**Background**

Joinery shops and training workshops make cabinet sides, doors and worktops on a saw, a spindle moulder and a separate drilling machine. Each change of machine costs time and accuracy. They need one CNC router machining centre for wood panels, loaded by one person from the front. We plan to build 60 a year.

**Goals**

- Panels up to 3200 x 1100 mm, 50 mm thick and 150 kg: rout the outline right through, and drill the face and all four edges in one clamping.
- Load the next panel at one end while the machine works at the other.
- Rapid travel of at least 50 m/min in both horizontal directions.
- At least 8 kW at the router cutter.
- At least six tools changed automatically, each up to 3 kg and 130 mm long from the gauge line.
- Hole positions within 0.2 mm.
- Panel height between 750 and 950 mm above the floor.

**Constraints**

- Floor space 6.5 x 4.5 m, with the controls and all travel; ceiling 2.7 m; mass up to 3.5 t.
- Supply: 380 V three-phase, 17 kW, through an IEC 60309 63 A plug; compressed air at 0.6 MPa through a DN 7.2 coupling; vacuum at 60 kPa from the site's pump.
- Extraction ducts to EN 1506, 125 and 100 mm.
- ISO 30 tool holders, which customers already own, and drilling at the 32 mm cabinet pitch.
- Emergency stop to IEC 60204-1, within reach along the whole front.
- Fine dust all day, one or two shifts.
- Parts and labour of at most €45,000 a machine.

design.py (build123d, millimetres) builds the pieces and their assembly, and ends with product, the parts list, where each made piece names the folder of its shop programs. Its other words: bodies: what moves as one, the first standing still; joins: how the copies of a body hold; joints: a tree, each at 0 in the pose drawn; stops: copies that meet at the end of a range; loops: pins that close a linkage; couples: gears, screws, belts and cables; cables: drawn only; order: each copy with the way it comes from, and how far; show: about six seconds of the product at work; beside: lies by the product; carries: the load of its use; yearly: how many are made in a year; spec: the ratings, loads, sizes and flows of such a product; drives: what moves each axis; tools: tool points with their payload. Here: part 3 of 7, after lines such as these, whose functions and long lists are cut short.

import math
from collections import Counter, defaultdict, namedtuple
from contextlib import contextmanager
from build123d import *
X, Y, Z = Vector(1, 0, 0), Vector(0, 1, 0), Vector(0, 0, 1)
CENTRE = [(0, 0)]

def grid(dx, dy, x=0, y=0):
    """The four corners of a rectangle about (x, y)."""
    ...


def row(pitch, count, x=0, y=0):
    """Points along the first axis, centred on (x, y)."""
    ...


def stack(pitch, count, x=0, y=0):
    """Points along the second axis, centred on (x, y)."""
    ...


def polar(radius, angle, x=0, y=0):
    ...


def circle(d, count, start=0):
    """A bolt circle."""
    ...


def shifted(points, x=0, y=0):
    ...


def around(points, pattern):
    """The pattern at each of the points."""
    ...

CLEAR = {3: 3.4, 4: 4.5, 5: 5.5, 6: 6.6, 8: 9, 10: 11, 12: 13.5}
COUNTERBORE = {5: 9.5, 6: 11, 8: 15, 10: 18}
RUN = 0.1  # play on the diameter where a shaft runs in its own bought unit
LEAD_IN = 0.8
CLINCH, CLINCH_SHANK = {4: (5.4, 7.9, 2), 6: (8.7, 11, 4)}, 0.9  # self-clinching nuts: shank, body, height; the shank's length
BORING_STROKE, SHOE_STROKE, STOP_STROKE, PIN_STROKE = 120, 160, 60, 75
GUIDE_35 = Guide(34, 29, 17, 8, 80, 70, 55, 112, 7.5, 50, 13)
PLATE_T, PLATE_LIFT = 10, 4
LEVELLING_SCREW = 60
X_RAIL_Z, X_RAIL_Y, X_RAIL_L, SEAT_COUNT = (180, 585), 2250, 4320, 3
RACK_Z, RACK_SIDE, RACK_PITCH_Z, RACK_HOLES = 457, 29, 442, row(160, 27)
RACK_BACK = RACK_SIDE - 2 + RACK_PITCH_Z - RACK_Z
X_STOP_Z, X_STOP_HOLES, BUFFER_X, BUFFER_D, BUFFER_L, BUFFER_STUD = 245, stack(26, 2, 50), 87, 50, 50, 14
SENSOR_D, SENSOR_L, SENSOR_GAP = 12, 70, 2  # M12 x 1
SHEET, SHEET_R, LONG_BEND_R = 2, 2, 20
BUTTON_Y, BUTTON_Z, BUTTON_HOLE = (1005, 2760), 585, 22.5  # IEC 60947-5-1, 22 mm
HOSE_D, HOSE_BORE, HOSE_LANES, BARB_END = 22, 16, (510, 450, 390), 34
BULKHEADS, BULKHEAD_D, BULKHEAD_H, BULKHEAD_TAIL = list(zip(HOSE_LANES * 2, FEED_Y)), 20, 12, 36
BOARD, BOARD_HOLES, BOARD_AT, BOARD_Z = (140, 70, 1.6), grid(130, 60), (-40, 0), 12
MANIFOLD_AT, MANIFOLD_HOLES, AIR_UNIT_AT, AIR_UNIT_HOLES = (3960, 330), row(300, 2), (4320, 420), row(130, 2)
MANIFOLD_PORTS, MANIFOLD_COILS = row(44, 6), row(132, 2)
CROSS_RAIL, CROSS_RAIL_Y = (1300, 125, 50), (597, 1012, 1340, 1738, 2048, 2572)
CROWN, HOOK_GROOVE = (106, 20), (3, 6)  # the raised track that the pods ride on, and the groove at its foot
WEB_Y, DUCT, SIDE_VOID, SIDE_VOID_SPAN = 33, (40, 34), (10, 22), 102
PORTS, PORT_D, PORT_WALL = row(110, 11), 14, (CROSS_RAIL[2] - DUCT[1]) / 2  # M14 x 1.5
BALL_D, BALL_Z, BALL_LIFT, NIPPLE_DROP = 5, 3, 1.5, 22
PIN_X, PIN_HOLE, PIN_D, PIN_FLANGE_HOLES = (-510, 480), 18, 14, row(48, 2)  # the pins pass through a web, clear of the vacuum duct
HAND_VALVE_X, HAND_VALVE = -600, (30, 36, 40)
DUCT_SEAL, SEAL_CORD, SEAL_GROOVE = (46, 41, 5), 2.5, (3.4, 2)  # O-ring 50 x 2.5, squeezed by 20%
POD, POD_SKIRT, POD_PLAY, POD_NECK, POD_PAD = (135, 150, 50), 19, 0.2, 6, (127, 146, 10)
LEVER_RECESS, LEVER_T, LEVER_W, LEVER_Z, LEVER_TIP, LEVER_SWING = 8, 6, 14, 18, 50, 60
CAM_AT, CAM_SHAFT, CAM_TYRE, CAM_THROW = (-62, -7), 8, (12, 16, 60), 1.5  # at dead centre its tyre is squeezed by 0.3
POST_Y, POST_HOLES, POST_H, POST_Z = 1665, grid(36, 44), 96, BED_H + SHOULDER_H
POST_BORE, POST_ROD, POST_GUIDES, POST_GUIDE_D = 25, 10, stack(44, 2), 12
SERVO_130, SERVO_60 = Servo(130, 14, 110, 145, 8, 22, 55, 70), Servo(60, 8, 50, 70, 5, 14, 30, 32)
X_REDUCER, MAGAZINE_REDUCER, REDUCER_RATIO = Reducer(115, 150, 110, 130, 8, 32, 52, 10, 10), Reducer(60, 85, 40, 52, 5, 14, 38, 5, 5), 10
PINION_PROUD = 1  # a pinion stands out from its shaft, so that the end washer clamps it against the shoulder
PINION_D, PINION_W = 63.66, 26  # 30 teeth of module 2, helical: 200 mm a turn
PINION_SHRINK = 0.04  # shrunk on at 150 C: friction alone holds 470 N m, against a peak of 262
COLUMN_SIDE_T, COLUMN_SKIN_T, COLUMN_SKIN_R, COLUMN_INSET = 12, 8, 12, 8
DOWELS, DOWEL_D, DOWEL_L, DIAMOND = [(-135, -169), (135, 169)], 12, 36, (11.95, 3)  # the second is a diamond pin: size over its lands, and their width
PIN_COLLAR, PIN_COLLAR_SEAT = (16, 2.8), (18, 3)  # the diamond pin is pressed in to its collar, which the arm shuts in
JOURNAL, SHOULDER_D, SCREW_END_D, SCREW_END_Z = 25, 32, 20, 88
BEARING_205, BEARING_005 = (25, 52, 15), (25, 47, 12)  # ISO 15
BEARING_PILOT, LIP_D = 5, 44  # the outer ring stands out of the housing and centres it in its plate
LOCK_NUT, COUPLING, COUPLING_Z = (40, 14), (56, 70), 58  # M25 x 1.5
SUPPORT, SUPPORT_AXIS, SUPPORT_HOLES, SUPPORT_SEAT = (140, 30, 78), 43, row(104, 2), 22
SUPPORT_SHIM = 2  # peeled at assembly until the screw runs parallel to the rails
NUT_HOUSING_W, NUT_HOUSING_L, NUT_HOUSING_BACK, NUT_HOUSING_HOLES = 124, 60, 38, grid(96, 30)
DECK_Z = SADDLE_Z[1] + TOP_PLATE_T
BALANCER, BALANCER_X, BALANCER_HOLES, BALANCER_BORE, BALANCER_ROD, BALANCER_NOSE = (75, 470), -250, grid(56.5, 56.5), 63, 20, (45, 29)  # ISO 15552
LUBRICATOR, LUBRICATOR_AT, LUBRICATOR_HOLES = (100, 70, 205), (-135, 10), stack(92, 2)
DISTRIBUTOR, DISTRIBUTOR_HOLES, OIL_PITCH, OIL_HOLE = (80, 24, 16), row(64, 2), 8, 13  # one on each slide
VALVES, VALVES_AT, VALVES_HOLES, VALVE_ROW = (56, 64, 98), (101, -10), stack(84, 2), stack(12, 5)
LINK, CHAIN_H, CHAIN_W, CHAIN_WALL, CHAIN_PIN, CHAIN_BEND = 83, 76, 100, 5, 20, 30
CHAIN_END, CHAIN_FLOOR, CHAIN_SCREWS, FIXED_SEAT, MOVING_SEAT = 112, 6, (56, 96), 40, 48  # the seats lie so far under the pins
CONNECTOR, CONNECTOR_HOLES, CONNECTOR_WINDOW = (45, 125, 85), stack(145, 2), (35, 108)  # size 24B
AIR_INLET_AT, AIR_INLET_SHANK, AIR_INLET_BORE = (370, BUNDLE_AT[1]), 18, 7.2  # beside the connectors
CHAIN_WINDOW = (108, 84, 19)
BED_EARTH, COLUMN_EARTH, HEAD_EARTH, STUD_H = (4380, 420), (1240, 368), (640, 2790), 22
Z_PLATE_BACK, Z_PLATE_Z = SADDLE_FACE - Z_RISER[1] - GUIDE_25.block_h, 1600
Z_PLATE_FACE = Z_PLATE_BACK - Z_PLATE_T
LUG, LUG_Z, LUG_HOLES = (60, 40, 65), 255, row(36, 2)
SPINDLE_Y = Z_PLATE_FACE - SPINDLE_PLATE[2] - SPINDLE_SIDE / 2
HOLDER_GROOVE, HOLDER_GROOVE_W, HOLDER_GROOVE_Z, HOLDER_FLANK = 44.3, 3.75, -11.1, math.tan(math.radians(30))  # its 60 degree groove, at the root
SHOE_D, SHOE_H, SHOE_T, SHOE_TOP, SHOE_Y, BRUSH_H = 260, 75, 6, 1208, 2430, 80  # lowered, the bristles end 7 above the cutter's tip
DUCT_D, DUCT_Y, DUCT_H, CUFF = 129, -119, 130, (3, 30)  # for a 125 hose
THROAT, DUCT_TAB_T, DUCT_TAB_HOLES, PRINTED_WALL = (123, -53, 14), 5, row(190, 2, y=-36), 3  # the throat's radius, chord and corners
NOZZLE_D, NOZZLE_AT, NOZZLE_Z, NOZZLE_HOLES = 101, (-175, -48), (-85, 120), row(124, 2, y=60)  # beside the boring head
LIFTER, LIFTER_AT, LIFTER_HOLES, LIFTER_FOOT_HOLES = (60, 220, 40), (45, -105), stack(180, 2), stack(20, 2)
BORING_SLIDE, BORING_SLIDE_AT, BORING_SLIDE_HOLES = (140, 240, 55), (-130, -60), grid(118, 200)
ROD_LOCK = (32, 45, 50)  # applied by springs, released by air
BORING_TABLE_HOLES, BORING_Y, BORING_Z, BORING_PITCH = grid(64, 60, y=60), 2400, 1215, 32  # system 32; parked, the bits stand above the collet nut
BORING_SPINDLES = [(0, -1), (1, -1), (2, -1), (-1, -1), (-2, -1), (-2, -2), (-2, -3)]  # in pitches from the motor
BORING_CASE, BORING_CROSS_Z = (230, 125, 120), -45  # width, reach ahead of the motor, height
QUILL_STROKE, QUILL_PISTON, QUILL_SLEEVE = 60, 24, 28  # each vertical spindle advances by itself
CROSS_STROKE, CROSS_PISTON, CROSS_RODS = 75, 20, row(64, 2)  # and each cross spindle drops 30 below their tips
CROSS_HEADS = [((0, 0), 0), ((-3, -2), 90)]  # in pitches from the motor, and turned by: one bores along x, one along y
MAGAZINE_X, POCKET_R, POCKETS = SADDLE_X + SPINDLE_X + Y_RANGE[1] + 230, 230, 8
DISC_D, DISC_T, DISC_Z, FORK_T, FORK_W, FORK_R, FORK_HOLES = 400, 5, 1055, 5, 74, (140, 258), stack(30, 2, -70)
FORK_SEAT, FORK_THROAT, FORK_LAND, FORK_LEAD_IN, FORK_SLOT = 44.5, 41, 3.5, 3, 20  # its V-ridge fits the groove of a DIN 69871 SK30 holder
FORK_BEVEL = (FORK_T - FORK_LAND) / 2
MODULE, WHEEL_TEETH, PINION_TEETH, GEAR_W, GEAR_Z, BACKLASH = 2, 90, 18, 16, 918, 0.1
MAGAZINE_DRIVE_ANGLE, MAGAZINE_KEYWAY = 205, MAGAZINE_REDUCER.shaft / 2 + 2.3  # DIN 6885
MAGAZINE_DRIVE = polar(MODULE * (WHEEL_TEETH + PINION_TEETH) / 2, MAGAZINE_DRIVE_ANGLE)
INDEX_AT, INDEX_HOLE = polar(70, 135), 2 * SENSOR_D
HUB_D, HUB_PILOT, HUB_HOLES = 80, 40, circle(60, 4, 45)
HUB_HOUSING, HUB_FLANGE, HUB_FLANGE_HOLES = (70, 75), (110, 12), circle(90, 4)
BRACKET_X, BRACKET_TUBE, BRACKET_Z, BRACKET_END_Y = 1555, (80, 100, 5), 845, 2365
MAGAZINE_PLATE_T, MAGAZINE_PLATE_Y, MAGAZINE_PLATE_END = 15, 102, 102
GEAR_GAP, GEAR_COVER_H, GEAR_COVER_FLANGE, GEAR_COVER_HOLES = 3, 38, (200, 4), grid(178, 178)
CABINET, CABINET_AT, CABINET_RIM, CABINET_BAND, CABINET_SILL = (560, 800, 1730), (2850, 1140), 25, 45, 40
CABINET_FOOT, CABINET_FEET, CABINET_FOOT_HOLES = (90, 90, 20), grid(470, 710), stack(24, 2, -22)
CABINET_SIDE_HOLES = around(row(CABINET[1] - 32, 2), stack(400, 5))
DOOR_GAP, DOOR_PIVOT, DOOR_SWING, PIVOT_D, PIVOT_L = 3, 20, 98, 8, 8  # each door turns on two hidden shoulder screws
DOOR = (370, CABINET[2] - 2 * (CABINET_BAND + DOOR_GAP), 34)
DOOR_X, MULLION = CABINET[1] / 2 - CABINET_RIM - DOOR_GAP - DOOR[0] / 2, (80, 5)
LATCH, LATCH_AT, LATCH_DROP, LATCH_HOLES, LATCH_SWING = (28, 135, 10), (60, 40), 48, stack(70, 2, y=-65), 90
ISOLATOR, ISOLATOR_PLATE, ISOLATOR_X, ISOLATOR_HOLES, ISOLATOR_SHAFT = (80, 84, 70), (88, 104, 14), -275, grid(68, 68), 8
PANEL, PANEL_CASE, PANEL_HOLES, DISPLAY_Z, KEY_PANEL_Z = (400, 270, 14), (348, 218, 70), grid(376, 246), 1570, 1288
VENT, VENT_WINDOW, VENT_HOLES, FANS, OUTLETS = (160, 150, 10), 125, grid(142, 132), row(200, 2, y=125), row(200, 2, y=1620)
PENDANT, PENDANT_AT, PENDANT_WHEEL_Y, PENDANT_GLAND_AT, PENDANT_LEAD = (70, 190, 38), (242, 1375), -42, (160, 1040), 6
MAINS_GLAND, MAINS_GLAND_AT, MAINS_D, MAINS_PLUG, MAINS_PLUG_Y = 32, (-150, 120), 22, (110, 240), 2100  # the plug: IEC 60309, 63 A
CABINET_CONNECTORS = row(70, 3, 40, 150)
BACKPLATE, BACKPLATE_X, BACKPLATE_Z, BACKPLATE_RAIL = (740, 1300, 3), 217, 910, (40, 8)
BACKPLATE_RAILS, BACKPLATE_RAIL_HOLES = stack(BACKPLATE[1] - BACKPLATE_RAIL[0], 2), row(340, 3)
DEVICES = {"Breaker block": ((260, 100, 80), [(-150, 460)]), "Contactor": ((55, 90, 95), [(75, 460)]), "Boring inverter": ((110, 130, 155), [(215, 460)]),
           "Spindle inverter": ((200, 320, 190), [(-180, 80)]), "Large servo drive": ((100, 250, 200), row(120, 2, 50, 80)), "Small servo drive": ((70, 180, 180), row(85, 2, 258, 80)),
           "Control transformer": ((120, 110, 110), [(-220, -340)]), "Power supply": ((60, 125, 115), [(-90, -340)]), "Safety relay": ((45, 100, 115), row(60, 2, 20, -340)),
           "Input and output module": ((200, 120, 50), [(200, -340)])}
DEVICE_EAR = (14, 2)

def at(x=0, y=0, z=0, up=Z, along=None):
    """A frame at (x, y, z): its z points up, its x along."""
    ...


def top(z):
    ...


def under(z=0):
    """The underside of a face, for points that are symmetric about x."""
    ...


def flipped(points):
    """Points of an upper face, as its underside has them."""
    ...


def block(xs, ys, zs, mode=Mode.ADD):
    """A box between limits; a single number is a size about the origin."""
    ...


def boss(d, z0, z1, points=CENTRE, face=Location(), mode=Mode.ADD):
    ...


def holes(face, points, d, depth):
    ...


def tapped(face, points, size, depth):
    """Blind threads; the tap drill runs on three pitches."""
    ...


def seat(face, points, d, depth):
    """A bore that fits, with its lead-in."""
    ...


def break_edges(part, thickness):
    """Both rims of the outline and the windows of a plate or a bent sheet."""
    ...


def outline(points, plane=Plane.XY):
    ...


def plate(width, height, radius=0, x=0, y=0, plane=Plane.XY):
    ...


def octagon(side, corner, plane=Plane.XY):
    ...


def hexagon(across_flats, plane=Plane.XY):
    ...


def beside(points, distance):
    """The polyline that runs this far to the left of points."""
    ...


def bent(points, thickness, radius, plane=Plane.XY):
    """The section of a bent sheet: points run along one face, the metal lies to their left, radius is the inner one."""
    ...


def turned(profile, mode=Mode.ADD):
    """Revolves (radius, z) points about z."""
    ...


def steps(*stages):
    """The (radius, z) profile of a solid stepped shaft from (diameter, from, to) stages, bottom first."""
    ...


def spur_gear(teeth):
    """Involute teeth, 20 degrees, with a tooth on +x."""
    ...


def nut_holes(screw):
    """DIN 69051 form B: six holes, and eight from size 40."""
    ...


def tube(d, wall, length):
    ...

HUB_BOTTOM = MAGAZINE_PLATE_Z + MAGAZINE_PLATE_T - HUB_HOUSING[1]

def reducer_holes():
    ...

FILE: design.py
def make_magazine_plate():
    """About the axis of the disc."""
    left, front = BRACKET_X - BRACKET_TUBE[0] / 2 - MAGAZINE_X, BRACKET_END_Y - PLATE_T - SPINDLE_Y
    face = top(MAGAZINE_PLATE_T)
    with BuildPart() as part:
        extrude(plate(MAGAZINE_PLATE_END - left, MAGAZINE_PLATE_Y - front, 5, (MAGAZINE_PLATE_END + left) / 2, (MAGAZINE_PLATE_Y + front) / 2), MAGAZINE_PLATE_T)
        seat(under(), CENTRE, HUB_HOUSING[0] + 0.04, MAGAZINE_PLATE_T)
        seat(under(), flipped([MAGAZINE_DRIVE]), MAGAZINE_REDUCER.pilot + 0.04, MAGAZINE_PLATE_T)
        holes(face, reducer_holes(), CLEAR[5], MAGAZINE_PLATE_T)
        holes(face, HUB_FLANGE_HOLES, 6, MAGAZINE_PLATE_T)
        holes(face, [INDEX_AT], SENSOR_D, MAGAZINE_PLATE_T)
        holes(face, GEAR_COVER_HOLES, 6, MAGAZINE_PLATE_T)
        break_edges(part, MAGAZINE_PLATE_T)
    return part.part


def make_hub_housing():
    (d, length), (flange_d, flange_t) = HUB_HOUSING, HUB_FLANGE
    shoulder = length - MAGAZINE_PLATE_T
    with BuildPart() as part:
        turned(steps((d, 0, shoulder - flange_t), (flange_d, shoulder - flange_t, shoulder), (d, shoulder, length)))
        chamfer(part.edges().group_by(Axis.Z)[-1], LEAD_IN)
        holes(top(length), CENTRE, BEARING_005[1] - 6, length)
        for face in (top(length), under()):
            seat(face, CENTRE, BEARING_005[1], BEARING_005[2])
        holes(top(shoulder), HUB_FLANGE_HOLES, CLEAR[6], flange_t)
    return part.part


def make_magazine_hub():
    """z = 0 lies under the lower bearing."""
    gear, disc, length = GEAR_Z - HUB_BOTTOM, DISC_Z - HUB_BOTTOM, HUB_HOUSING[1]
    with BuildPart() as part:
        turned(steps((JOURNAL, -LOCK_NUT[1] - 2, length), (31, length, gear), (HUB_PILOT, gear, gear + GEAR_W), (HUB_D, gear + GEAR_W, disc), (HUB_PILOT, disc, disc + DISC_T)))
        chamfer(part.edges().group_by(Axis.Z)[0] + part.edges().group_by(Axis.Z)[-1], 1)
        tapped(top(disc), HUB_HOLES, 6, 14)
        tapped(under(gear + GEAR_W), HUB_HOLES, 6, 14)
    return part.part


def make_magazine_wheel():
    with BuildPart() as part:
        extrude(spur_gear(WHEEL_TEETH), GEAR_W, dir=Z)
        seat(top(GEAR_W), CENTRE, HUB_PILOT + 0.04, GEAR_W)
        holes(top(GEAR_W), HUB_HOLES, CLEAR[6], GEAR_W)
        holes(top(GEAR_W), [INDEX_AT], INDEX_HOLE, GEAR_W)
    return part.part


def make_magazine_pinion():
    shaft, key = MAGAZINE_REDUCER.shaft, MAGAZINE_REDUCER.key
    with BuildPart() as part:
        extrude(spur_gear(PINION_TEETH), GEAR_W, dir=Z)
        seat(top(GEAR_W), CENTRE, shaft + 0.02, GEAR_W)
        block((0, MAGAZINE_KEYWAY), key, (0, GEAR_W), Mode.SUBTRACT)
    return part.part


def gear_case(gap):
    """The outline round wheel and pinion."""
    with BuildSketch() as sketch:
        Circle(MODULE * (WHEEL_TEETH / 2 + 1) + gap)
        with Locations(MAGAZINE_DRIVE):
            Circle(MAGAZINE_REDUCER.bolts / 2 + 2 + gap)  # takes in the heads of the reducer's screws
    return sketch.sketch


def make_gear_cover():
    """z = 0 lies on the magazine plate, which closes it from below."""
    side, thickness = GEAR_COVER_FLANGE
    with BuildPart() as part:
        extrude(plate(side, side, 12), thickness)
        extrude(gear_case(GEAR_GAP + PRINTED_WALL), GEAR_COVER_H, dir=Z)
        extrude(gear_case(GEAR_GAP), GEAR_COVER_H - PRINTED_WALL, dir=Z, mode=Mode.SUBTRACT)
        holes(top(GEAR_COVER_H), CENTRE, HUB_D + 4, GEAR_COVER_H)
        holes(top(thickness), GEAR_COVER_HOLES, CLEAR[6], thickness)
    return part.part


def fork_screws():
    return [polar(math.hypot(POCKET_R + x, y), 360 * k / POCKETS + math.degrees(math.atan2(y, POCKET_R + x))) for k in range(POCKETS) for x, y in FORK_HOLES]


def make_magazine_disc():
    with BuildPart() as part:
        boss(DISC_D, 0, DISC_T)
        seat(under(), CENTRE, HUB_PILOT + 0.04, DISC_T)
        holes(top(DISC_T), circle(190, POCKETS, 180 / POCKETS), 45, DISC_T)
        holes(top(DISC_T), HUB_HOLES, CLEAR[6], DISC_T)
        holes(top(DISC_T), fork_screws(), 6, DISC_T)
        break_edges(part, DISC_T)
    return part.part


def fork_mouth(grow=0):
    """The way into a fork, from its seat outward."""
    gap, tip = FORK_THROAT / 2, FORK_R[1] - POCKET_R
    side = beside([(0, gap), (10, gap), (tip + 6, gap + FORK_LEAD_IN * (tip - 4) / (tip - 10))], grow)
    return side + flipped(side[::-1])


def make_tool_fork():
    """About the holder; the jaws spring over its groove, and x points outward."""
    root, tip = (r - POCKET_R for r in FORK_R)
    side, flank = [(root, FORK_W / 2 - 8), (-20, FORK_W / 2 - 4), (tip - 2, FORK_W / 2 - 4), (tip, FORK_W / 2 - 6)], FORK_BEVEL / HOLDER_FLANK
    with BuildPart() as part:
        with BuildSketch():
            add(outline(flipped(side) + side[::-1]))
            Circle(FORK_SEAT / 2, mode=Mode.SUBTRACT)
            add(outline(fork_mouth()[::-1]), mode=Mode.SUBTRACT)
            SlotCenterPoint((-25, 0), (-10, 0), FORK_SLOT, mode=Mode.SUBTRACT)
        extrude(amount=FORK_T, dir=Z)
        for face, land in ((0, FORK_BEVEL), (FORK_T, FORK_T - FORK_BEVEL)):
            turned([(0, land), (FORK_SEAT / 2, land), (FORK_SEAT / 2 + flank, face), (0, face)], Mode.SUBTRACT)
            loft([outline(fork_mouth(), Plane.XY.offset(land)), outline(fork_mouth(flank), Plane.XY.offset(face))], ruled=True, mode=Mode.SUBTRACT)
        holes(top(FORK_T), FORK_HOLES, CLEAR[6], FORK_T)
    return part.part

# ================================================================ Control cabinet


def cabinet_wall(windows, points):
    """The front or the back, about the middle of its lower edge; z = 0 is its outer face. Windows are (width, height, places)."""
    half = CABINET[0] / 2
    with BuildPart() as part:
        extrude(bent([(half, -CABINET_RIM), (half, 0), (-half, 0), (-half, -CABINET_RIM)], SHEET, SHEET_R, Plane.XZ), CABINET[2], dir=Y)
        for width, height, places in windows:
            for place in places:
                extrude(plate(width, height, 4, *place), -SHEET, mode=Mode.SUBTRACT)
        holes(top(0), points, CLEAR[4], SHEET)
        break_edges(part, SHEET)
    return part.part


def side_panel_nuts(side):
    """In the rim that the side panel lies on."""
    holes(at(side * CABINET[0] / 2, CABINET[2] / 2, -CABINET[1] / 2, X * side, Z), [point for point in CABINET_SIDE_HOLES if point[0] > 0], CLINCH[4][0], SHEET)


def make_cabinet_front():
    panels = [(0, DISPLAY_Z), (0, KEY_PANEL_Z)]
    with BuildPart() as part:
        add(cabinet_wall([(PANEL_CASE[0] + 2, PANEL_CASE[1] + 2, panels), (VENT_WINDOW, VENT_WINDOW, FANS)], around(panels, PANEL_HOLES) + around(FANS, VENT_HOLES)))
        holes(top(0), [PENDANT_GLAND_AT], BULKHEAD_D + 0.5, SHEET)
        side_panel_nuts(1)
    return part.part


def make_cabinet_back():
    with BuildPart() as part:
        add(cabinet_wall([(*CONNECTOR_WINDOW, CABINET_CONNECTORS), (VENT_WINDOW, VENT_WINDOW, OUTLETS)], around(OUTLETS, VENT_HOLES)))
        holes(top(0), around(CABINET_CONNECTORS, CONNECTOR_HOLES), CLINCH[6][0], SHEET)
        holes(top(0), [MAINS_GLAND_AT], MAINS_GLAND + 0.5, SHEET)
        side_panel_nuts(-1)
    return part.part


def make_cabinet_side():
    with BuildPart() as part:
        extrude(plate(CABINET[1] - 2 * (SHEET + SHEET_R), CABINET[2], 3), SHEET)
        holes(top(SHEET), CABINET_SIDE_HOLES, CLEAR[5], SHEET)
        break_edges(part, SHEET)
    return part.part


DOOR_PIVOTS = stack(CABINET[1] - 2 * (CABINET_RIM + DOOR_GAP + DOOR_PIVOT), 2, DOOR_PIVOT - CABINET[0] / 2)
FOOT_SCREWS = [(x + u * math.copysign(1, x), y + v) for x, y in CABINET_FEET for u, v in CABINET_FOOT_HOLES]


def make_cabinet_roof():
    """About the middle of its outer face. Over the doors it is folded to a band, whose sill takes their pivots."""
    half, depth, inset = CABINET[0] / 2, CABINET[1], SHEET + SHEET_R
    band = inset - half
    with BuildPart() as part:
        extrude(bent([(half, 0), (band, 0), (band, -CABINET_BAND), (band + CABINET_SILL, -CABINET_BAND)], SHEET, SHEET_R, Plane.XZ), depth / 2 - SHEET, both=True)
        with Locations(*stack(depth, 2, half)):  # room for the rims of front and back
            Box(2 * inset, 2 * CABINET_RIM + 1, 4 * SHEET, mode=Mode.SUBTRACT)
        holes(under(-CABINET_BAND), DOOR_PIVOTS, CLINCH[6][0], SHEET)
        break_edges(part, SHEET)
    return part.part


def make_cabinet_floor():
    with BuildPart() as part:
        add(make_cabinet_roof())
        holes(top(0), FOOT_SCREWS, CLEAR[6], SHEET)
    return part.part


def make_cabinet_foot():
    length, width, height = CABINET_FOOT
    with BuildPart() as part:
        block(length, width, (0, height))
        holes(top(height), CABINET_FOOT_HOLES, 6, height)
    return part.part


def make_mullion():
    with BuildPart() as part:
        block(MULLION[0], CABINET[2] - 2 * CABINET_BAND, (0, MULLION[1]))
    return part.part


def cabinet_door(side):
    """A pan about the middle of its outer face, hinged at this side of x."""
    (width, height, depth), free = DOOR, SHEET + SHEET_R + 1
    latch = (side * (LATCH_AT[0] - DOOR_X), LATCH_AT[1])
    with BuildPart() as part:
        for across, along, plane in ((width / 2, height / 2, Plane.XZ), (height / 2, width / 2, Plane.YZ)):
            extrude(bent([(across, -depth), (across, 0), (-across, 0), (-across, -depth)], SHEET, SHEET_R, plane), along - free, both=True)
        holes(at(y=-height / 2, up=-Y), [(side * (width / 2 - DOOR_PIVOT), -DOOR_PIVOT)], PIVOT_D + 0.3, height)
        holes(top(0), [latch], BUTTON_HOLE, SHEET)
        holes(top(0), shifted(LATCH_HOLES, *latch), CLEAR[4], SHEET)
        break_edges(part, SHEET)
    return part.part


def make_near_cabinet_door():
    return cabinet_door(1)


def make_far_cabinet_door():
    with BuildPart() as part:
        add(cabinet_door(-1))
        holes(top(0), [(ISOLATOR_X + DOOR_X, 0)], BUTTON_HOLE, SHEET)
        holes(top(0), shifted(ISOLATOR_HOLES, ISOLATOR_X + DOOR_X), CLEAR[4], SHEET)
    return part.part


def make_mounting_rail():
    width, thickness = BACKPLATE_RAIL
    with BuildPart() as part:
        block(CABINET[1] - 2 * SHEET, width, (0, thickness))
        holes(top(thickness), BACKPLATE_RAIL_HOLES, 6, thickness)
    return part.part


def device_holes(size):
    width, height, _ = size
    return grid(width - 20, height + DEVICE_EAR[0]) if width >= 100 else stack(height + DEVICE_EAR[0], 2)


def make_mounting_plate():
    thickness = BACKPLATE[2]
    with BuildPart() as part:
        extrude(plate(*BACKPLATE[:2], 5), thickness)
        holes(top(thickness), around(BACKPLATE_RAILS, BACKPLATE_RAIL_HOLES), CLEAR[6] + 1, thickness)
        holes(top(thickness), [point for size, places in DEVICES.values() for point in around(places, device_holes(size))], 4, thickness)
    return part.part


# ================================================================ Circuit board


def make_field_board():
    with BuildPart() as part:
        extrude(plate(*BOARD[:2], 3), BOARD[2])
        holes(top(BOARD[2]), BOARD_HOLES, 3.2, BOARD[2])
    return part.part


# ================================================================ Bought: fasteners

HEADS = {"ISO4762": {5: (8.5, 5), 6: (10, 6), 8: (13, 8), 10: (16, 10), 12: (18, 12)}, "ISO7380": {4: (7.6, 2.2), 6: (10.5, 3.3), 8: (14, 4.4), 10: (17.5, 5.5)}, "ISO7045": {3: (5.6, 2.4)}}
SCREW_KINDS = {"ISO4762": "Cap screw", "ISO7380": "Button screw", "ISO7045": "Pan screw"}


def make_screw(standard, size, length):
    d, h = HEADS[standard][size]
    tip = min(0.6, 0.12 * size)
    crown = [(d / 2, 0.9 * h), (0.45 * d, h)] if standard == "ISO4762" else [(d / 2, 0.15 * h), (0.45 * d, 0.45 * h), (0.25 * d, h)]
    with BuildPart() as part:
        turned([(0, -length), (size / 2 - tip, -length), (size / 2, tip - length), (size / 2, 0), (d / 2, 0), *crown, (0, h)])
        extrude(hexagon(size * (0.8 if standard == "ISO4762" else 0.6), Plane.XY.offset(h)), -0.55 * h, mode=Mode.SUBTRACT)
    return part.part


def make_nut(size, across_flats, height):
    with BuildPart() as part:
        extrude(hexagon(across_flats), height)
        holes(top(height), CENTRE, size, height)
    return part.part


def make_lock_nut_m4():
    with BuildPart() as part:
        extrude(hexagon(7), 3.2)
        turned([(0, 3.2), (3.3, 3.2), (2.8, 5), (0, 5)])
        holes(top(5), CENTRE, 4, 5)
    return part.part


def make_clinch_nut(size):
    shank, body, height = CLINCH[size]
    with BuildPart() as part:
        turned(steps((shank, -CLINCH_SHANK, 0), (body, 0, height)))
        holes(top(height), CENTRE, size, 2 * height)
    return part.part


def make_levelling_screw():
    with BuildPart() as part:
        extrude(hexagon(36), 15)
        boss(24, -LEVELLING_SCREW, 0)
        chamfer(part.edges().group_by(Axis.Z)[0], 0.6)
    return part.part


def make_pillar(length):
    with BuildPart() as part:
        extrude(hexagon(13), length)
        boss(6, -10, 0)
        holes(top(length), CENTRE, 6, 14)
    return part.part


def make_dowel(d, length):
    with BuildPart() as part:
        boss(d, 0, length)
        chamfer(part.edges().filter_by(GeomType.CIRCLE), d / 10)
    return part.part


def make_diamond_pin():
    """Round where it is pressed in; the head is relieved along x, the line to the other dowel."""
    (d, land), collar = DIAMOND, DOWEL_L / 2 - PIN_COLLAR_SEAT[1]
    with BuildPart() as part:
        turned(steps((DOWEL_D, 0, collar), (PIN_COLLAR[0], collar, collar + PIN_COLLAR[1]), (d, collar + PIN_COLLAR[1], DOWEL_L)))
        chamfer(part.edges().group_by(Axis.Z)[0] + part.edges().group_by(Axis.Z)[-1], DOWEL_D / 10)
        for side in (-1, 1):
            flats = [(side * x, y) for x, y in ((land / 2, -d / 2), (d, -d / 2), (d, d / 2), (land / 2, d / 2), (d / 2 - 1, 0))]
            extrude(outline(flats, Plane.XY.offset(DOWEL_L / 2)), DOWEL_L / 2, dir=Z, mode=Mode.SUBTRACT)
    return part.part


def make_support_shim():
    with BuildPart() as part:
        extrude(plate(*SUPPORT[:2]), SUPPORT_SHIM)
        holes(top(SUPPORT_SHIM), SUPPORT_HOLES, CLEAR[10], SUPPORT_SHIM)
    return part.part


def make_ring(bore, outside, width):
    """Washers and bumpers."""
    return tube(outside, (outside - bore) / 2, width)


def raceway(bearing, play=0):
    """The outside of the inner ring, where the balls and seals of the outer ring meet it."""
    bore, outside, width = bearing
    land = (bore + 0.32 * (outside - bore) + play) / 2
    return [(land, 0), (land, 0.35 * width + play), (land - 0.8, 0.35 * width + play), (land - 0.8, 0.65 * width - play), (land, 0.65 * width - play), (land, width)]


def make_inner_ring(bearing):
    with BuildPart() as part:
        turned([(bearing[0] / 2, 0), *raceway(bearing), (bearing[0] / 2, bearing[2])])
    return part.part


def make_outer_ring(bearing):
    with BuildPart() as part:
        turned([(bearing[1] / 2, 0), *raceway(bearing, RUN), (bearing[1] / 2, bearing[2])])
        for face in (top(bearing[2]), under()):
            holes(face, CENTRE, bearing[1] - 7, 0.3)  # the seals lie below the faces
    return part.part


def make_lock_nut():
    d, height = LOCK_NUT
    with BuildPart() as part:
        turned([(JOURNAL / 2, 0), (16, 0), (16, 1), (d / 2, 3), (d / 2, height), (JOURNAL / 2, height)])
        with PolarLocations(d / 2, 4):
            Box(4, 5, 2 * height, mode=Mode.SUBTRACT)
    return part.part


def make_grommet(hole, bore, sheet):
    r = hole / 2
    with BuildPart() as part:
        turned([(bore / 2, -4), (r - 0.5, -4), (r + 0.8, -1), (r + 0.8, 0), (r, 0), (r, sheet), (r + 4.5, sheet), (r + 2.5, sheet + 6), (bore / 2, sheet + 6)])
    return part.part


def make_edge_guard():
    """Lines the window by which the X chain's cables enter the column; z = 0 is the wall's inner face."""
    width, height, radius = CHAIN_WINDOW
    with BuildPart() as part:
        for grow, low, high, mode in ((0.8, -2, 0, Mode.ADD), (0, 0, COLUMN_SIDE_T, Mode.ADD), (4, COLUMN_SIDE_T, COLUMN_SIDE_T + 3, Mode.ADD), (-4, -2, COLUMN_SIDE_T + 3, Mode.SUBTRACT)):
            extrude(plate(width + 2 * grow, height + 2 * grow, radius + grow, plane=Plane.XY.offset(low)), high - low, mode=mode)
    return part.part


def make_hose_cuff(d):
    """The end of an extraction hose, with its worm clamp."""
    wall, length = CUFF
    with BuildPart() as part:
        boss(d + 2 * wall, 0, length)
        boss(10, -14, 14, [(d / 2 + wall + 3, 0)], at(z=length / 2, up=Y))
        holes(top(length), CENTRE, d, length)
    return part.part


def make_earth_stud():
    """With the ring terminal and its nuts."""
    with BuildPart() as part:
        boss(6, -8, STUD_H)
        extrude(hexagon(10), STUD_H - 6)
    return part.part


def make_buffer():
    with BuildPart() as part:
        turned([(0, -BUFFER_STUD), (5, -BUFFER_STUD), (5, 0), (BUFFER_D / 2, 0), (BUFFER_D / 2, BUFFER_L - 8), (BUFFER_D / 2 - 5, BUFFER_L), (0, BUFFER_L)])
    return part.part


# ================================================================ Bought: guides and transmissions


def rail_section(guide, play=0):
    half, groove = guide.w / 2 + play, guide.w / 2 - 3 + play
    side = [(half, 0), (half, 0.35 * guide.h + play), (groove, 0.45 * guide.h + play), (groove, 0.65 * guide.h - play), (half, 0.75 * guide.h - play), (half, guide.h + play)]
    return outline(side + [(-y, z) for y, z in side[::-1]], Plane.YZ)


def make_rail(guide, length, points):
    with BuildPart() as part:
        extrude(rail_section(guide), length / 2, both=True)
        holes(top(guide.h), points, CLEAR[guide.screw], guide.h)
        holes(top(guide.h), points, COUNTERBORE[guide.screw] - guide.screw // 8, guide.h - guide.seat)
    return part.part


def make_block(guide, length=None):
    """z = 0 is the rail's seat. The longer kind has a spring-applied clamp at each end."""
    length = length or guide.block_l
    with BuildPart() as part:
        block(guide.block_l - 24, guide.block_w, (guide.under, guide.block_h))
        block(length, guide.block_w - 2, (guide.under, guide.block_h - 1))
        extrude(rail_section(guide, RUN / 2), length / 2, both=True, mode=Mode.SUBTRACT)
        holes(top(guide.block_h), grid(guide.holes, guide.holes), guide.screw, guide.thread)
    return part.part


def make_rack():
    """Drawn to its pitch line, without teeth."""
    with BuildPart() as part:
        block(X_RAIL_L, (RACK_PITCH_Z - RACK_Z, RACK_BACK), (0, RACK_SIDE))
        holes(top(RACK_SIDE), RACK_HOLES, CLEAR[8], RACK_SIDE)
        holes(top(RACK_SIDE), RACK_HOLES, 14, RACK_SIDE - GUIDE_35.seat)
    return part.part


def make_x_pinion():
    """Drawn to its pitch circle, without teeth."""
    with BuildPart() as part:
        add(make_ring(X_REDUCER.shaft - PINION_SHRINK, PINION_D, PINION_W))
        block((0, X_REDUCER.shaft / 2 + 3.3), X_REDUCER.key, (0, PINION_W), Mode.SUBTRACT)  # DIN 6885
    return part.part


def make_ball_screw(screw, length):
    """z = 0 is the foot of the drive housing; length reaches to the end support, whose journal is k5. The ball track is left out."""
    bearings = 2 * BEARING_205[2] - BEARING_PILOT
    with BuildPart() as part:
        turned(steps((JOURNAL + 0.01, -length - 19, -length - 2), (SHOULDER_D - 1, -length - 2, -length + 2), (screw.d, -length + 2, -20), (SHOULDER_D - 1, -20, -BEARING_PILOT),
                     (JOURNAL, -BEARING_PILOT, bearings + LOCK_NUT[1] + 2), (SCREW_END_D, bearings + LOCK_NUT[1] + 2, SCREW_END_Z)))
    return part.part


def make_ball_nut(screw):
    with BuildPart() as part:
        boss(screw.flange, 0, screw.flange_t)
        block(screw.flange, screw.flats, (0, screw.flange_t), Mode.INTERSECT)
        boss(screw.nut, -NUT_HOUSING_L - 6, 0)
        holes(top(screw.flange_t), CENTRE, screw.d + RUN, 2 * NUT_HOUSING_L)
        holes(top(screw.flange_t), nut_holes(screw), CLEAR[8], screw.flange_t)
    return part.part


def make_coupling():
    d, length = COUPLING
    with BuildPart() as part:
        turned([(SCREW_END_D / 2, 0), (d / 2, 0), (d / 2, 26), (d / 2 - 5, 26), (d / 2 - 5, length - 26), (d / 2, length - 26), (d / 2, length),
                (SERVO_130.shaft / 2, length), (SERVO_130.shaft / 2, length / 2), (SCREW_END_D / 2, length / 2)])
    return part.part


def make_servo(servo, length):
    """z = 0 is the flange's face; the shaft points to -z and the plugs to -y."""
    cap = length - 0.25 * servo.side
    with BuildPart() as part:
        extrude(octagon(servo.side, 0.05 * servo.side), servo.flange)
        extrude(octagon(servo.side - 2, 0.28 * servo.side), cap)
        boss(0.85 * servo.side, cap, length)
        fillet(part.edges().group_by(Axis.Z)[-1], 0.08 * servo.side)
        boss(servo.pilot - RUN / 2, -3, 0)
        boss(0.24 * servo.side, 0, 0.7 * servo.side, [(0, z) for z in servo_plugs(servo, length)], at(up=-Y))
        holes(top(servo.flange), circle(servo.bolts, 4, 45), CLEAR[servo.screw], servo.flange)
        holes(under(-3), CENTRE, servo.shaft + RUN, cap)
        boss(servo.rotor + 1, 2 * servo.flange - RUN, cap - 10 + RUN, mode=Mode.SUBTRACT)
    return part.part


def servo_plugs(servo, length):
    """Heights of the power plug and the encoder plug."""
    return length - 0.55 * servo.side, length - 0.22 * servo.side


def make_servo_rotor(servo, length):
    cap = length - 0.25 * servo.side
    with BuildPart() as part:
        turned(steps((servo.shaft, -servo.shaft_l, 2 * servo.flange), (servo.rotor, 2 * servo.flange, cap - 10), (servo.shaft, cap - 10, cap - 4)))
    return part.part


def make_reducer(reducer, servo):
    """z = 0 is the output flange; the motor sits on top."""
    length = reducer.length
    with BuildPart() as part:
        extrude(octagon(reducer.side, 0.05 * reducer.side), 0.2 * length)
        boss(reducer.side - 1, 0, 0.8 * length)
        extrude(octagon(servo.side, 0.05 * servo.side, Plane.XY.offset(0.8 * length)), 0.2 * length)
        boss(reducer.pilot - RUN / 2, -3, 0)
        holes(top(length), CENTRE, servo.pilot, 4)
        holes(top(length), circle(servo.bolts, 4, 45), servo.screw, 2 * servo.screw + 2)
        holes(under(), circle(reducer.bolts, 4, 45), reducer.screw, 2 * reducer.screw + 2)
        holes(top(length), CENTRE, reducer.shaft + 3 + RUN, length + 3)
        boss(0.5 * reducer.side + RUN, 0.3 * length - RUN, length - 8 + RUN, mode=Mode.SUBTRACT)
    return part.part


def make_reducer_output(reducer, pinion_w):
    """Planet carrier and keyed shaft."""
    length, end = reducer.length, -reducer.shaft_l
    shoulder = end + pinion_w - PINION_PROUD
    with BuildPart() as part:
        turned(steps((reducer.shaft, end, shoulder), (reducer.shaft + 3, shoulder, 0.3 * length), (0.5 * reducer.side, 0.3 * length, 0.5 * length)))
        block((0, reducer.shaft / 2 + min(0.37 * reducer.key, 3)), reducer.key, (end + 1, shoulder - 1))
        holes(under(end), CENTRE, reducer.end_screw, 2.5 * reducer.end_screw)
    return part.part


def make_reducer_input(reducer, servo):
    """Sun shaft with its clamping hub."""
    with BuildPart() as part:
        boss(0.5 * reducer.side, 0.5 * reducer.length + RUN, reducer.length - 8)
        holes(top(reducer.length), CENTRE, servo.shaft, servo.shaft_l + 2)
    return part.part


def chain_cheeks(shape, inner, pin=(0, 0)):
    """Both side plates of a link: the inner pair carries the pins, the outer pair has their eyes."""
    outside = CHAIN_W / 2
    for side in (-1, 1):
        start, depth = (outside - 2 * CHAIN_WALL, CHAIN_WALL - RUN) if inner else (outside - CHAIN_WALL, CHAIN_WALL)
        extrude(top(side * start) * shape, depth, dir=Z * side)
        if inner:
            boss(CHAIN_PIN - RUN, side * start, side * outside, [pin])
        else:
            boss(CHAIN_PIN, side * start, side * outside, [pin], mode=Mode.SUBTRACT)


def link_half(pin):
    """A plate that is round about this pin and hollow round the other."""
    other = LINK - pin
    with BuildSketch() as sketch:
        SlotCenterPoint((LINK / 2, 0), (LINK, 0), CHAIN_H)
        with Locations((other, 0)):
            Circle(CHAIN_H / 2 + 0.5, mode=Mode.SUBTRACT)
            Rectangle(50, CHAIN_H, mode=Mode.SUBTRACT)
    return sketch.sketch


def make_chain_link():
    """From its eye at the origin to its pins; the stops inside the joint are left out."""
    with BuildPart() as part:
        chain_cheeks(link_half(0), False)
        chain_cheeks(link_half(LINK), True, (LINK, 0))
        with Locations(*stack(CHAIN_H - CHAIN_FLOOR, 2, LINK / 2)):
            Box(30, CHAIN_FLOOR, CHAIN_W)
    return part.part


def chain_end(seat_y, inner):
    """Its cheeks let the link swing by 60 degrees."""
    clear = CHAIN_H / 2 + 4
    with BuildSketch() as cheek:
        Circle(CHAIN_H / 2)
        add(outline([(0, 0), (26, -26), (clear, -seat_y), (CHAIN_END, -seat_y), (CHAIN_END, CHAIN_H / 2), (0, CHAIN_H / 2)][::-1]))
    with BuildPart() as part:
        chain_cheeks(cheek.sketch, inner)
        block((clear, CHAIN_END), (-seat_y, CHAIN_FLOOR - seat_y), CHAIN_W)
        with Locations(*[(CHAIN_END, CHAIN_FLOOR / 2 - seat_y, z) for z, _ in row(20, 4)]):  # the comb that the cables are tied to
            Box(24, CHAIN_FLOOR, 10)
        holes(at(0, -seat_y, up=-Y), [(s, 0) for s in CHAIN_SCREWS], CLEAR[6], CHAIN_FLOOR)
    return part.part


def make_chain_fixed_end():
    return chain_end(FIXED_SEAT, inner=True)


def make_chain_moving_end():
    return chain_end(MOVING_SEAT, inner=False)


# ================================================================ Bought: pneumatics and table fittings


def make_pin_cylinder():
    """Hangs under a cross rail; its sleeve guides the pin through the web."""
    with BuildPart() as part:
        extrude(plate(2 * PIN_FLANGE_HOLES[1][0] + 18, 36, 8), -6)
        turned(steps((34, -PIN_STROKE - 14, 0), (PIN_HOLE - RUN, 0, CROSS_RAIL[2] - 0.5)))
        chamfer(part.edges().group_by(Axis.Z)[-1], LEAD_IN)
        holes(top(0), PIN_FLANGE_HOLES, CLEAR[6], 6)
        boss(20 + RUN, -PIN_STROKE - 10, -2, mode=Mode.SUBTRACT)
        holes(top(CROSS_RAIL[2]), CENTRE, PIN_D + RUN, CROSS_RAIL[2] + 2)
    return part.part


def make_duct_o_ring():
    """As it lies in its groove."""
    path = plate(*DUCT_SEAL).wire()
    with BuildPart() as part:
        with BuildSketch(Plane(path @ 0, z_dir=path % 0)):
            Circle(SEAL_CORD / 2)
        sweep(path=path)
    return part.part


def make_hand_valve():
    """Hangs behind the handle of a cross rail."""
    length, width, height = HAND_VALVE
    with BuildPart() as part:
        extrude(plate(length, 2 * WEB_Y + 18, 8), -6)
        block(length, width, (-height, 0))
        boss(16, 0, length / 2 + 10, CENTRE, at(z=-0.6 * height, up=-X))  # the button that frees the clamps
        boss(18, -height - 12, -height)  # the knob that chooses the front or the rear pin
        holes(top(0), stack(2 * WEB_Y, 2), CLEAR[6], 6)
    return part.part


def make_stop_pin():
    with BuildPart() as part:
        turned(steps((20, -PIN_STROKE - 10, -PIN_STROKE - 2), (PIN_D, -PIN_STROKE - 2, CROSS_RAIL[2] - 1)))
        chamfer(part.edges().group_by(Axis.Z)[-1], 1.5)
    return part.part


POST_BODY = STOP_STROKE + 24


def make_post_cylinder():
    """Its guide rods pass down through the bed, so that both bushes hold them at the top of the stroke."""
    with BuildPart() as part:
        extrude(plate(48, 64, 4), 10)
        extrude(plate(24, 64, 4), POST_BODY)
        extrude(plate(36, 30, 4), POST_BODY)
        holes(top(10), POST_HOLES, CLEAR[6], 10)
        boss(POST_BORE + RUN, 8, STOP_STROKE + 18, mode=Mode.SUBTRACT)
        holes(top(POST_BODY), CENTRE, POST_ROD + RUN, 10)
        holes(top(POST_BODY), POST_GUIDES, POST_GUIDE_D + 0.03, POST_BODY)
    return part.part


def make_post_rod():
    with BuildPart() as part:
        turned(steps((POST_BORE, 8, 18), (POST_ROD, 18, POST_H)))
        extrude(plate(22, 60, 4, plane=Plane.XY.offset(POST_BODY + 0.5)), POST_H - POST_BODY - 0.5)
        boss(POST_GUIDE_D, -STOP_STROKE, POST_H, POST_GUIDES)
        holes(top(POST_H), CENTRE, 8, 11)
    return part.part


POD_CAM, POD_PAD_AT = at(0, *CAM_AT, X), Pos(LEVER_RECESS / 2, 0, POD[2] - POD_PAD[2])
CAM_LUG_Z = (CAM_TYRE[2] / 2 + 6, CAM_TYRE[2] / 2 + 14)


def sector(radius, angle, plane):
    """From +y round the z axis."""
    return outline([(0, 0), *[polar(radius, 90 + a) for a in range(0, angle + 1, 15)]], plane)


def make_pod():
    """z = 0 lies on the crown of a cross rail; the hooks of its skirts run in the grooves."""
    (length, width, height), (crown, step), (hook_w, hook_h) = POD, CROWN, HOOK_GROOVE
    deck = height - POD_PAD[2]
    with BuildPart() as part:
        extrude(plate(length, width, 6, plane=Plane.XY.offset(-POD_SKIRT)), POD_SKIRT + deck - POD_NECK)
        extrude(plate(POD_PAD[0] - 24, POD_PAD[1] - 24, 14, LEVER_RECESS / 2), deck)
        block(length, crown + 2 * POD_PLAY, (hook_h - step - POD_PLAY, 0), Mode.SUBTRACT)
        block(length, crown - 2 * hook_w + 1, (-POD_SKIRT, 0), Mode.SUBTRACT)
        block((-length / 2, LEVER_RECESS - length / 2), (-width / 2, LEVER_TIP + 3), (-POD_SKIRT, deck), Mode.SUBTRACT)
        with Locations(*grid(length / 3, width)):  # finger grooves
            Box(5, 3, 2 * height, mode=Mode.SUBTRACT)
        block((LEVER_RECESS + 3 - length / 2, length / 2 - 3), 28, (0, 2), Mode.SUBTRACT)  # the chamber over the rail's ports
        block((LEVER_RECESS + 3 - length / 2, length / 2 - 3), 8, (0.5, 2))  # the magnet strip that lifts the ball of the port beneath
        holes(top(deck), [(LEVER_RECESS / 2, 9)], 8, deck)
        boss(CAM_SHAFT + RUN, -length / 2, length / 2 - 8, face=POD_CAM, mode=Mode.SUBTRACT)
        boss(CAM_TYRE[1] + 2 * CAM_THROW + 0.5, -CAM_TYRE[2] / 2 - RUN, CAM_TYRE[2] / 2 + RUN, face=POD_CAM, mode=Mode.SUBTRACT)
        extrude(sector(10, 30 + LEVER_SWING, Plane(POD_CAM).offset(CAM_LUG_Z[0] - RUN)), CAM_LUG_Z[1] - CAM_LUG_Z[0] + 2 * RUN, dir=X, mode=Mode.SUBTRACT)
    return part.part


def make_pod_pad():
    """The suction plate: a sealing rim round studs that carry the panel."""
    length, width, height = POD_PAD
    with BuildPart() as part:
        extrude(plate(length, width, 24), height)
        extrude(plate(length - 14, width - 14, 17, plane=Plane.XY.offset(height)), -1, mode=Mode.SUBTRACT)
        for x, y in grid(54, 64):
            extrude(plate(44, 54, 12, x, y), height)
        holes(top(height), [(0, 9)], 8, height)
    return part.part


def make_pod_lever():
    """With its eccentric shaft, along z, and the lug that ends its swing; x points across the rail."""
    face, rise = 1.5 - POD[0] / 2, LEVER_Z - CAM_AT[1]
    with BuildPart() as part:
        with BuildSketch(Plane.XY.offset(face)):
            SlotCenterPoint((0, rise / 2), (0, rise), LEVER_W)
            with Locations((0, rise)):
                RectangleRounded(LEVER_TIP - CAM_AT[0] - 3, LEVER_W, 3, align=(Align.MIN, Align.CENTER))
        extrude(amount=LEVER_T)
        boss(CAM_SHAFT, face, POD[0] / 2 - 10)
        boss(CAM_TYRE[0], -CAM_TYRE[2] / 2, CAM_TYRE[2] / 2, [(CAM_THROW, 0)])
        extrude(sector(9, 30, Plane.XY.offset(CAM_LUG_Z[0])), CAM_LUG_Z[1] - CAM_LUG_Z[0], dir=Z)
    return part.part


def make_touch_valve():
    """The vacuum holds its ball on the seat until a pod's magnet lifts it."""
    floor, roof = BALL_Z - 1.5, BALL_Z + BALL_LIFT + BALL_D / 2
    with BuildPart() as part:
        boss(PORT_D, 0, PORT_WALL)
        holes(under(), CENTRE, 4, floor)
        boss(10, floor, roof, mode=Mode.SUBTRACT)
        holes(top(PORT_WALL), circle(6.6, 4), 2.5, PORT_WALL - roof)
    return part.part


def make_valve_ball():
    with BuildPart() as part:
        Sphere(BALL_D / 2)
    return part.part


def elbow(height):
    """Stands on z = 0; its barb points along x."""
    barb = at(z=height, up=X)
    block(22, 22, (0, height + 10))
    boss(HOSE_BORE, 0, BARB_END, face=barb)
    boss(12, 0, BARB_END, face=barb, mode=Mode.SUBTRACT)


def make_hose_nipple():
    with BuildPart() as part:
        elbow(NIPPLE_DROP)
        boss(16, -PORT_WALL, 0)
        boss(12, -PORT_WALL, NIPPLE_DROP + 7, mode=Mode.SUBTRACT)
    return part.part


def make_bulkhead_elbow():
    with BuildPart() as part:
        elbow(BULKHEAD_H)
        turned(steps((HOSE_BORE, -BULKHEAD_TAIL, -12), (BULKHEAD_D, -12, 0)))
        boss(12, -BULKHEAD_TAIL, BULKHEAD_H + 7, mode=Mode.SUBTRACT)
    return part.part


def make_air_inlet():
    """z = 0 lies on the plate. Outside, the plug of a DN 7.2 Euro quick coupling; in the shank, a push-in socket for 12 tube."""
    with BuildPart() as part:
        extrude(hexagon(24), 8)
        turned(steps((BULKHEAD_D, -AIR_INLET_SHANK, 0), (12, 0, 17), (9.5, 17, 20), (12, 20, 23), (10, 23, 28)))
        holes(under(-AIR_INLET_SHANK), CENTRE, 12, AIR_INLET_SHANK)
        holes(top(28), CENTRE, AIR_INLET_BORE, 28)
    return part.part


def make_port_plug():
    with BuildPart() as part:
        boss(16, -PORT_WALL, 0)
        extrude(hexagon(8), -5, mode=Mode.SUBTRACT)
    return part.part


def make_vacuum_manifold():
    with BuildPart() as part:
        block(330, 60, (0, 8))
        block(270, 60, (0, 56))
        boss(HOSE_BORE, 56, 80, MANIFOLD_PORTS)
        boss(44, 0, 95, shifted(MANIFOLD_COILS, 0, 30), at(up=Y, along=-X))
        boss(40, 0, 50, [(0, 30)], at(up=-Y))
        holes(top(8), MANIFOLD_HOLES, CLEAR[6], 8)
    return part.part


def make_air_unit():
    with BuildPart() as part:
        block(150, 40, (0, 8))
        block(106, 54, (0, 62))
        boss(46, 0, 130, row(54, 2, y=34), at(up=-Y))  # the bowls
        boss(34, 0, 75, [(27, 34)], at(up=Y, along=-X))
        boss(42, 62, 82, [(-27, 0)])
        holes(top(8), AIR_UNIT_HOLES, CLEAR[6], 8)
    return part.part


def make_balancer():
    side, height = BALANCER
    with BuildPart() as part:
        extrude(plate(side, side, 12), height)
        boss(BALANCER_NOSE[0], -BALANCER_NOSE[1], 0)
        for z in (38, height - 38):
            extrude(plate(side + 2, side + 2, plane=Plane.XY.offset(z)) - plate(side - 3, side - 3, 11, plane=Plane.XY.offset(z)), 2, mode=Mode.SUBTRACT)
        with Locations(*[Rot(0, 0, 90 * k) * Pos(side / 2, y, height / 2) for k in range(4) for y, _ in row(30, 2)]):  # the barrel's sensor grooves
            Box(6, 5, height - 78, mode=Mode.SUBTRACT)
        holes(under(), BALANCER_HOLES, 8, 18)
        boss(BALANCER_BORE + RUN, 70, height - 30, mode=Mode.SUBTRACT)
        holes(top(70), CENTRE, BALANCER_ROD + RUN, 70 + BALANCER_NOSE[1])
    return part.part


BALANCER_SHOULDER = Z_PLATE_Z + LUG_Z + LUG[1] / 2 - DECK_Z


def make_balancer_rod():
    piston = BALANCER[1] - 70
    with BuildPart() as part:
        turned(steps((16, BALANCER_SHOULDER - 32, BALANCER_SHOULDER), (BALANCER_ROD, BALANCER_SHOULDER, piston), (BALANCER_BORE, piston, piston + 20)))
    return part.part


def make_lubricator():
    width, depth, height = LUBRICATOR
    with BuildPart() as part:
        extrude(plate(40, 110, 6), 8)
        extrude(plate(width, depth, 16), height - 70)
        extrude(plate(width + 4, depth + 4, 6, plane=Plane.XY.offset(height - 70)), 70)
        holes(top(8), LUBRICATOR_HOLES, CLEAR[6], 8)
    return part.part


def make_oil_distributor():
    """A metering unit for each line; the ports lie along both long sides."""
    with BuildPart() as part:
        extrude(plate(*DISTRIBUTOR[:2], 2), DISTRIBUTOR[2])
        holes(top(DISTRIBUTOR[2]), DISTRIBUTOR_HOLES, CLEAR[6], DISTRIBUTOR[2])
    return part.part


def make_valve_island():
    width, depth, height = VALVES
    with BuildPart() as part:
        extrude(plate(width, 102, 4), 8)
        block(width, depth, (0, height - 30))
        with Locations(*[(x, y, height - 30) for x, y in VALVE_ROW]):
            Box(width - 6, 10, 30, align=(Align.CENTER, Align.CENTER, Align.MIN))
        holes(top(8), VALVES_HOLES, CLEAR[6], 8)
    return part.part


LIFTER_FOOT = SHOE_TOP - Z_PLATE_Z - LIFTER_AT[1]


def make_lifter():
    """Twin-rod cylinder; the rods leave toward -y."""
    width, length, height = LIFTER
    with BuildPart() as part:
        block(width, length, (0, height))
        holes(top(height), LIFTER_HOLES, CLEAR[6], height)
        holes(at(0, -length / 2, height / 2, -Y), row(34, 2), 12 + RUN, 20)
        holes(at(0, 20 - length / 2, height / 2, -Y), row(34, 2), 20 + RUN, length - 28)
    return part.part

def make_lifter_rods():
    width, length, height = LIFTER
    foot, piston = at(0, LIFTER_FOOT, height / 2, -Y), LIFTER_FOOT - (length / 2 - 8 - SHOE_STROKE)
    with BuildPart() as part:
        block(width, (LIFTER_FOOT, LIFTER_FOOT + 12), (2, height - 2))
        boss(12, piston, 0, row(34, 2), foot)
        boss(20, piston, piston + 12, row(34, 2), foot)
        holes(foot, LIFTER_FOOT_HOLES, 6, 12)
    return part.part


def slide_way(play=0):
    """The rail of the boring slide, across its travel."""
    side = [(12 + play, 24), (12 + play, 34 - play), (20 + play, 34 - play), (20 + play, 44 + play)]
    return outline(side + [(-x, z) for x, z in side[::-1]], Plane.XZ)


def make_boring_slide():
    width, length, _ = BORING_SLIDE
    with BuildPart() as part:
        block(width, length, (0, 10))
        block(96, length, (0, 24))
        extrude(slide_way(), length / 2, both=True)
        block(ROD_LOCK[0], (length / 2, length / 2 + ROD_LOCK[1]), (0, ROD_LOCK[2]))
        holes(top(10), BORING_SLIDE_HOLES, CLEAR[8], 10)
    return part.part


def make_boring_table():
    _, length, height = BORING_SLIDE
    with BuildPart() as part:
        block(90, (BORING_STROKE - length / 2, length / 2), (24 + RUN / 2, height))
        extrude(slide_way(RUN / 2), length / 2, both=True, mode=Mode.SUBTRACT)
        holes(top(height), BORING_TABLE_HOLES, 8, 18)
    return part.part


# ================================================================ Bought: working units

BORING_BACK = Z_PLATE_FACE - BORING_SLIDE[2] - BORING_Y
BORING_SPOTS = [(i * BORING_PITCH, j * BORING_PITCH) for i, j in BORING_SPINDLES]
BORING_HOLES = shifted(BORING_TABLE_HOLES, 0, Z_PLATE_Z + BORING_SLIDE_AT[1] - BORING_Z)


NOZZLE_SEAT = at(-BORING_CASE[0] / 2, NOZZLE_AT[1], up=-X, along=-Y)
BORING_GEAR_Z, CROSS_PISTON_Z = (80, 92), (95, 107)
CROSS_PLACES = [Pos(i * BORING_PITCH, j * BORING_PITCH) * Rot(0, 0, angle) for (i, j), angle in CROSS_HEADS]
MITRE_GEAR = [(0, 8.2), (8, 8.2), (12, 12.2), (12, 16), (0, 16)]  # from the crossing of the axes; its teeth are left off


def make_boring_head():
    """About the motor's axis, on the underside of the gear case."""
    (width, reach, height), (low, high) = BORING_CASE, BORING_GEAR_Z
    case = lambda inset, z: plate(width - 2 * inset, BORING_BACK + reach - 2 * inset, 10 - inset, 0, (BORING_BACK - reach) / 2, Plane.XY.offset(z))
    sleeves = BORING_SPOTS + [tuple(place.position)[:2] for place in CROSS_PLACES[1:]]
    with BuildPart() as part:
        extrude(case(0, 0), height)
        for z in (14, height - 16):  # the seams of the bearing plate and the lid
            extrude(case(0, z) - case(2, z), 2, mode=Mode.SUBTRACT)
        boss(24, 18, height - 18, row(BORING_PITCH, 5, y=4 - reach))  # the air galleries of the front row
        boss(18, height, height + 16, BORING_SPOTS[2:3] + BORING_SPOTS[4:])  # air inlets
        with Locations(*[(x, 28 - reach, height + 20) for x, _ in row(14, 9, 28)]):  # a valve for each spindle
            Box(12, 44, 40)
        block(110, (BORING_BACK - 20, BORING_BACK), (0, 460))
        extrude(octagon(104, 22), 320)
        for z in range(150, 300, 20):  # cooling fins
            extrude(octagon(116, 24, Plane.XY.offset(z)), 8)
        holes(at(0, BORING_BACK, up=Y, along=-X), BORING_HOLES, CLEAR[8], 20)
        holes(NOZZLE_SEAT, NOZZLE_HOLES, 6, 15)
        boss(QUILL_SLEEVE + RUN, 0, 104, sleeves, mode=Mode.SUBTRACT)
        boss(BORING_PITCH + 1, low - RUN, high + RUN, sleeves + CENTRE, mode=Mode.SUBTRACT)
        boss(14 + RUN, 0, 300, mode=Mode.SUBTRACT)
        boss(61, 150 - RUN, 280 + RUN, mode=Mode.SUBTRACT)
        for place in CROSS_PLACES:
            holes(place * under(), CROSS_RODS, 16 + RUN, CROSS_PISTON_Z[0])
            boss(CROSS_PISTON + RUN, CROSS_PISTON_Z[0] - CROSS_STROKE, CROSS_PISTON_Z[1], CROSS_RODS, place, Mode.SUBTRACT)
    return part.part


def make_cross_sleeve():
    """The gear that turns the second cross head by its splined shaft."""
    low, high = BORING_GEAR_Z
    with BuildPart() as part:
        turned(steps((QUILL_SLEEVE, 0, low), (BORING_PITCH - 0.5, low, high), (QUILL_SLEEVE, high, 102)))
        holes(under(), CENTRE, 10 + RUN, 102)
    return part.part


def make_boring_rotor():
    """Hollow below, where the splined shaft of the cross head slides in it."""
    low, high = BORING_GEAR_Z
    with BuildPart() as part:
        turned(steps((14, 2, low), (BORING_PITCH - 0.5, low, high), (14, high, 150), (60, 150, 280), (14, 280, 298)))
        holes(under(), CENTRE, 10 + RUN, 102)
    return part.part


def make_boring_spindle():
    """The geared sleeve that turns a quill by its splines."""
    low, high = BORING_GEAR_Z
    with BuildPart() as part:
        turned(steps((QUILL_SLEEVE, 0, low), (BORING_PITCH - 0.5, low, high), (QUILL_SLEEVE, high, 102)))
        holes(under(), CENTRE, 20 + RUN, low)
        boss(QUILL_PISTON + RUN, low - QUILL_STROKE, high, mode=Mode.SUBTRACT)
    return part.part


def make_boring_quill():
    """With its piston and its 8 mm dowel bit."""
    low, high = BORING_GEAR_Z
    with BuildPart() as part:
        turned([(0, -90), *steps((8, -87, -42), (10, -42, -35), (20, -35, low), (QUILL_PISTON, low, high))[1:]])
    return part.part


def make_cross_head():
    """The bevel gear case of the cross spindle, on two piston rods."""
    cross = at(0, 0, BORING_CROSS_Z, X)
    with BuildPart() as part:
        block(84, 26, (-14, -1))
        block(50, 30, (BORING_CROSS_Z - 16, -1))
        boss(16, -1, CROSS_PISTON_Z[0], CROSS_RODS)
        boss(CROSS_PISTON, *CROSS_PISTON_Z, CROSS_RODS)
        holes(top(0), CENTRE, 10 + RUN, -BORING_CROSS_Z)
        boss(16 + RUN, -24 - RUN, -16 + RUN, mode=Mode.SUBTRACT)
        boss(16 + RUN, -25, 25, face=cross, mode=Mode.SUBTRACT)
        boss(24 + RUN, 8 - RUN, 16 + RUN, face=cross, mode=Mode.SUBTRACT)
        boss(24 + RUN, BORING_CROSS_Z + 8, BORING_CROSS_Z + 16 + RUN, mode=Mode.SUBTRACT)
    return part.part


def make_cross_shaft():
    with BuildPart() as part:
        turned(steps((10, BORING_CROSS_Z + 16, -24), (16, -24, -16), (10, -16, 100)))
        turned(shifted(MITRE_GEAR, 0, BORING_CROSS_Z))
    return part.part


def make_cross_spindle():
    """Carries a bit at each end."""
    with BuildPart() as part:
        turned([(0, -88), *steps((8, -85, -40), (16, -40, 40), (8, 40, 85))[1:-1], (0, 88)])
        turned(MITRE_GEAR)
    return part.part
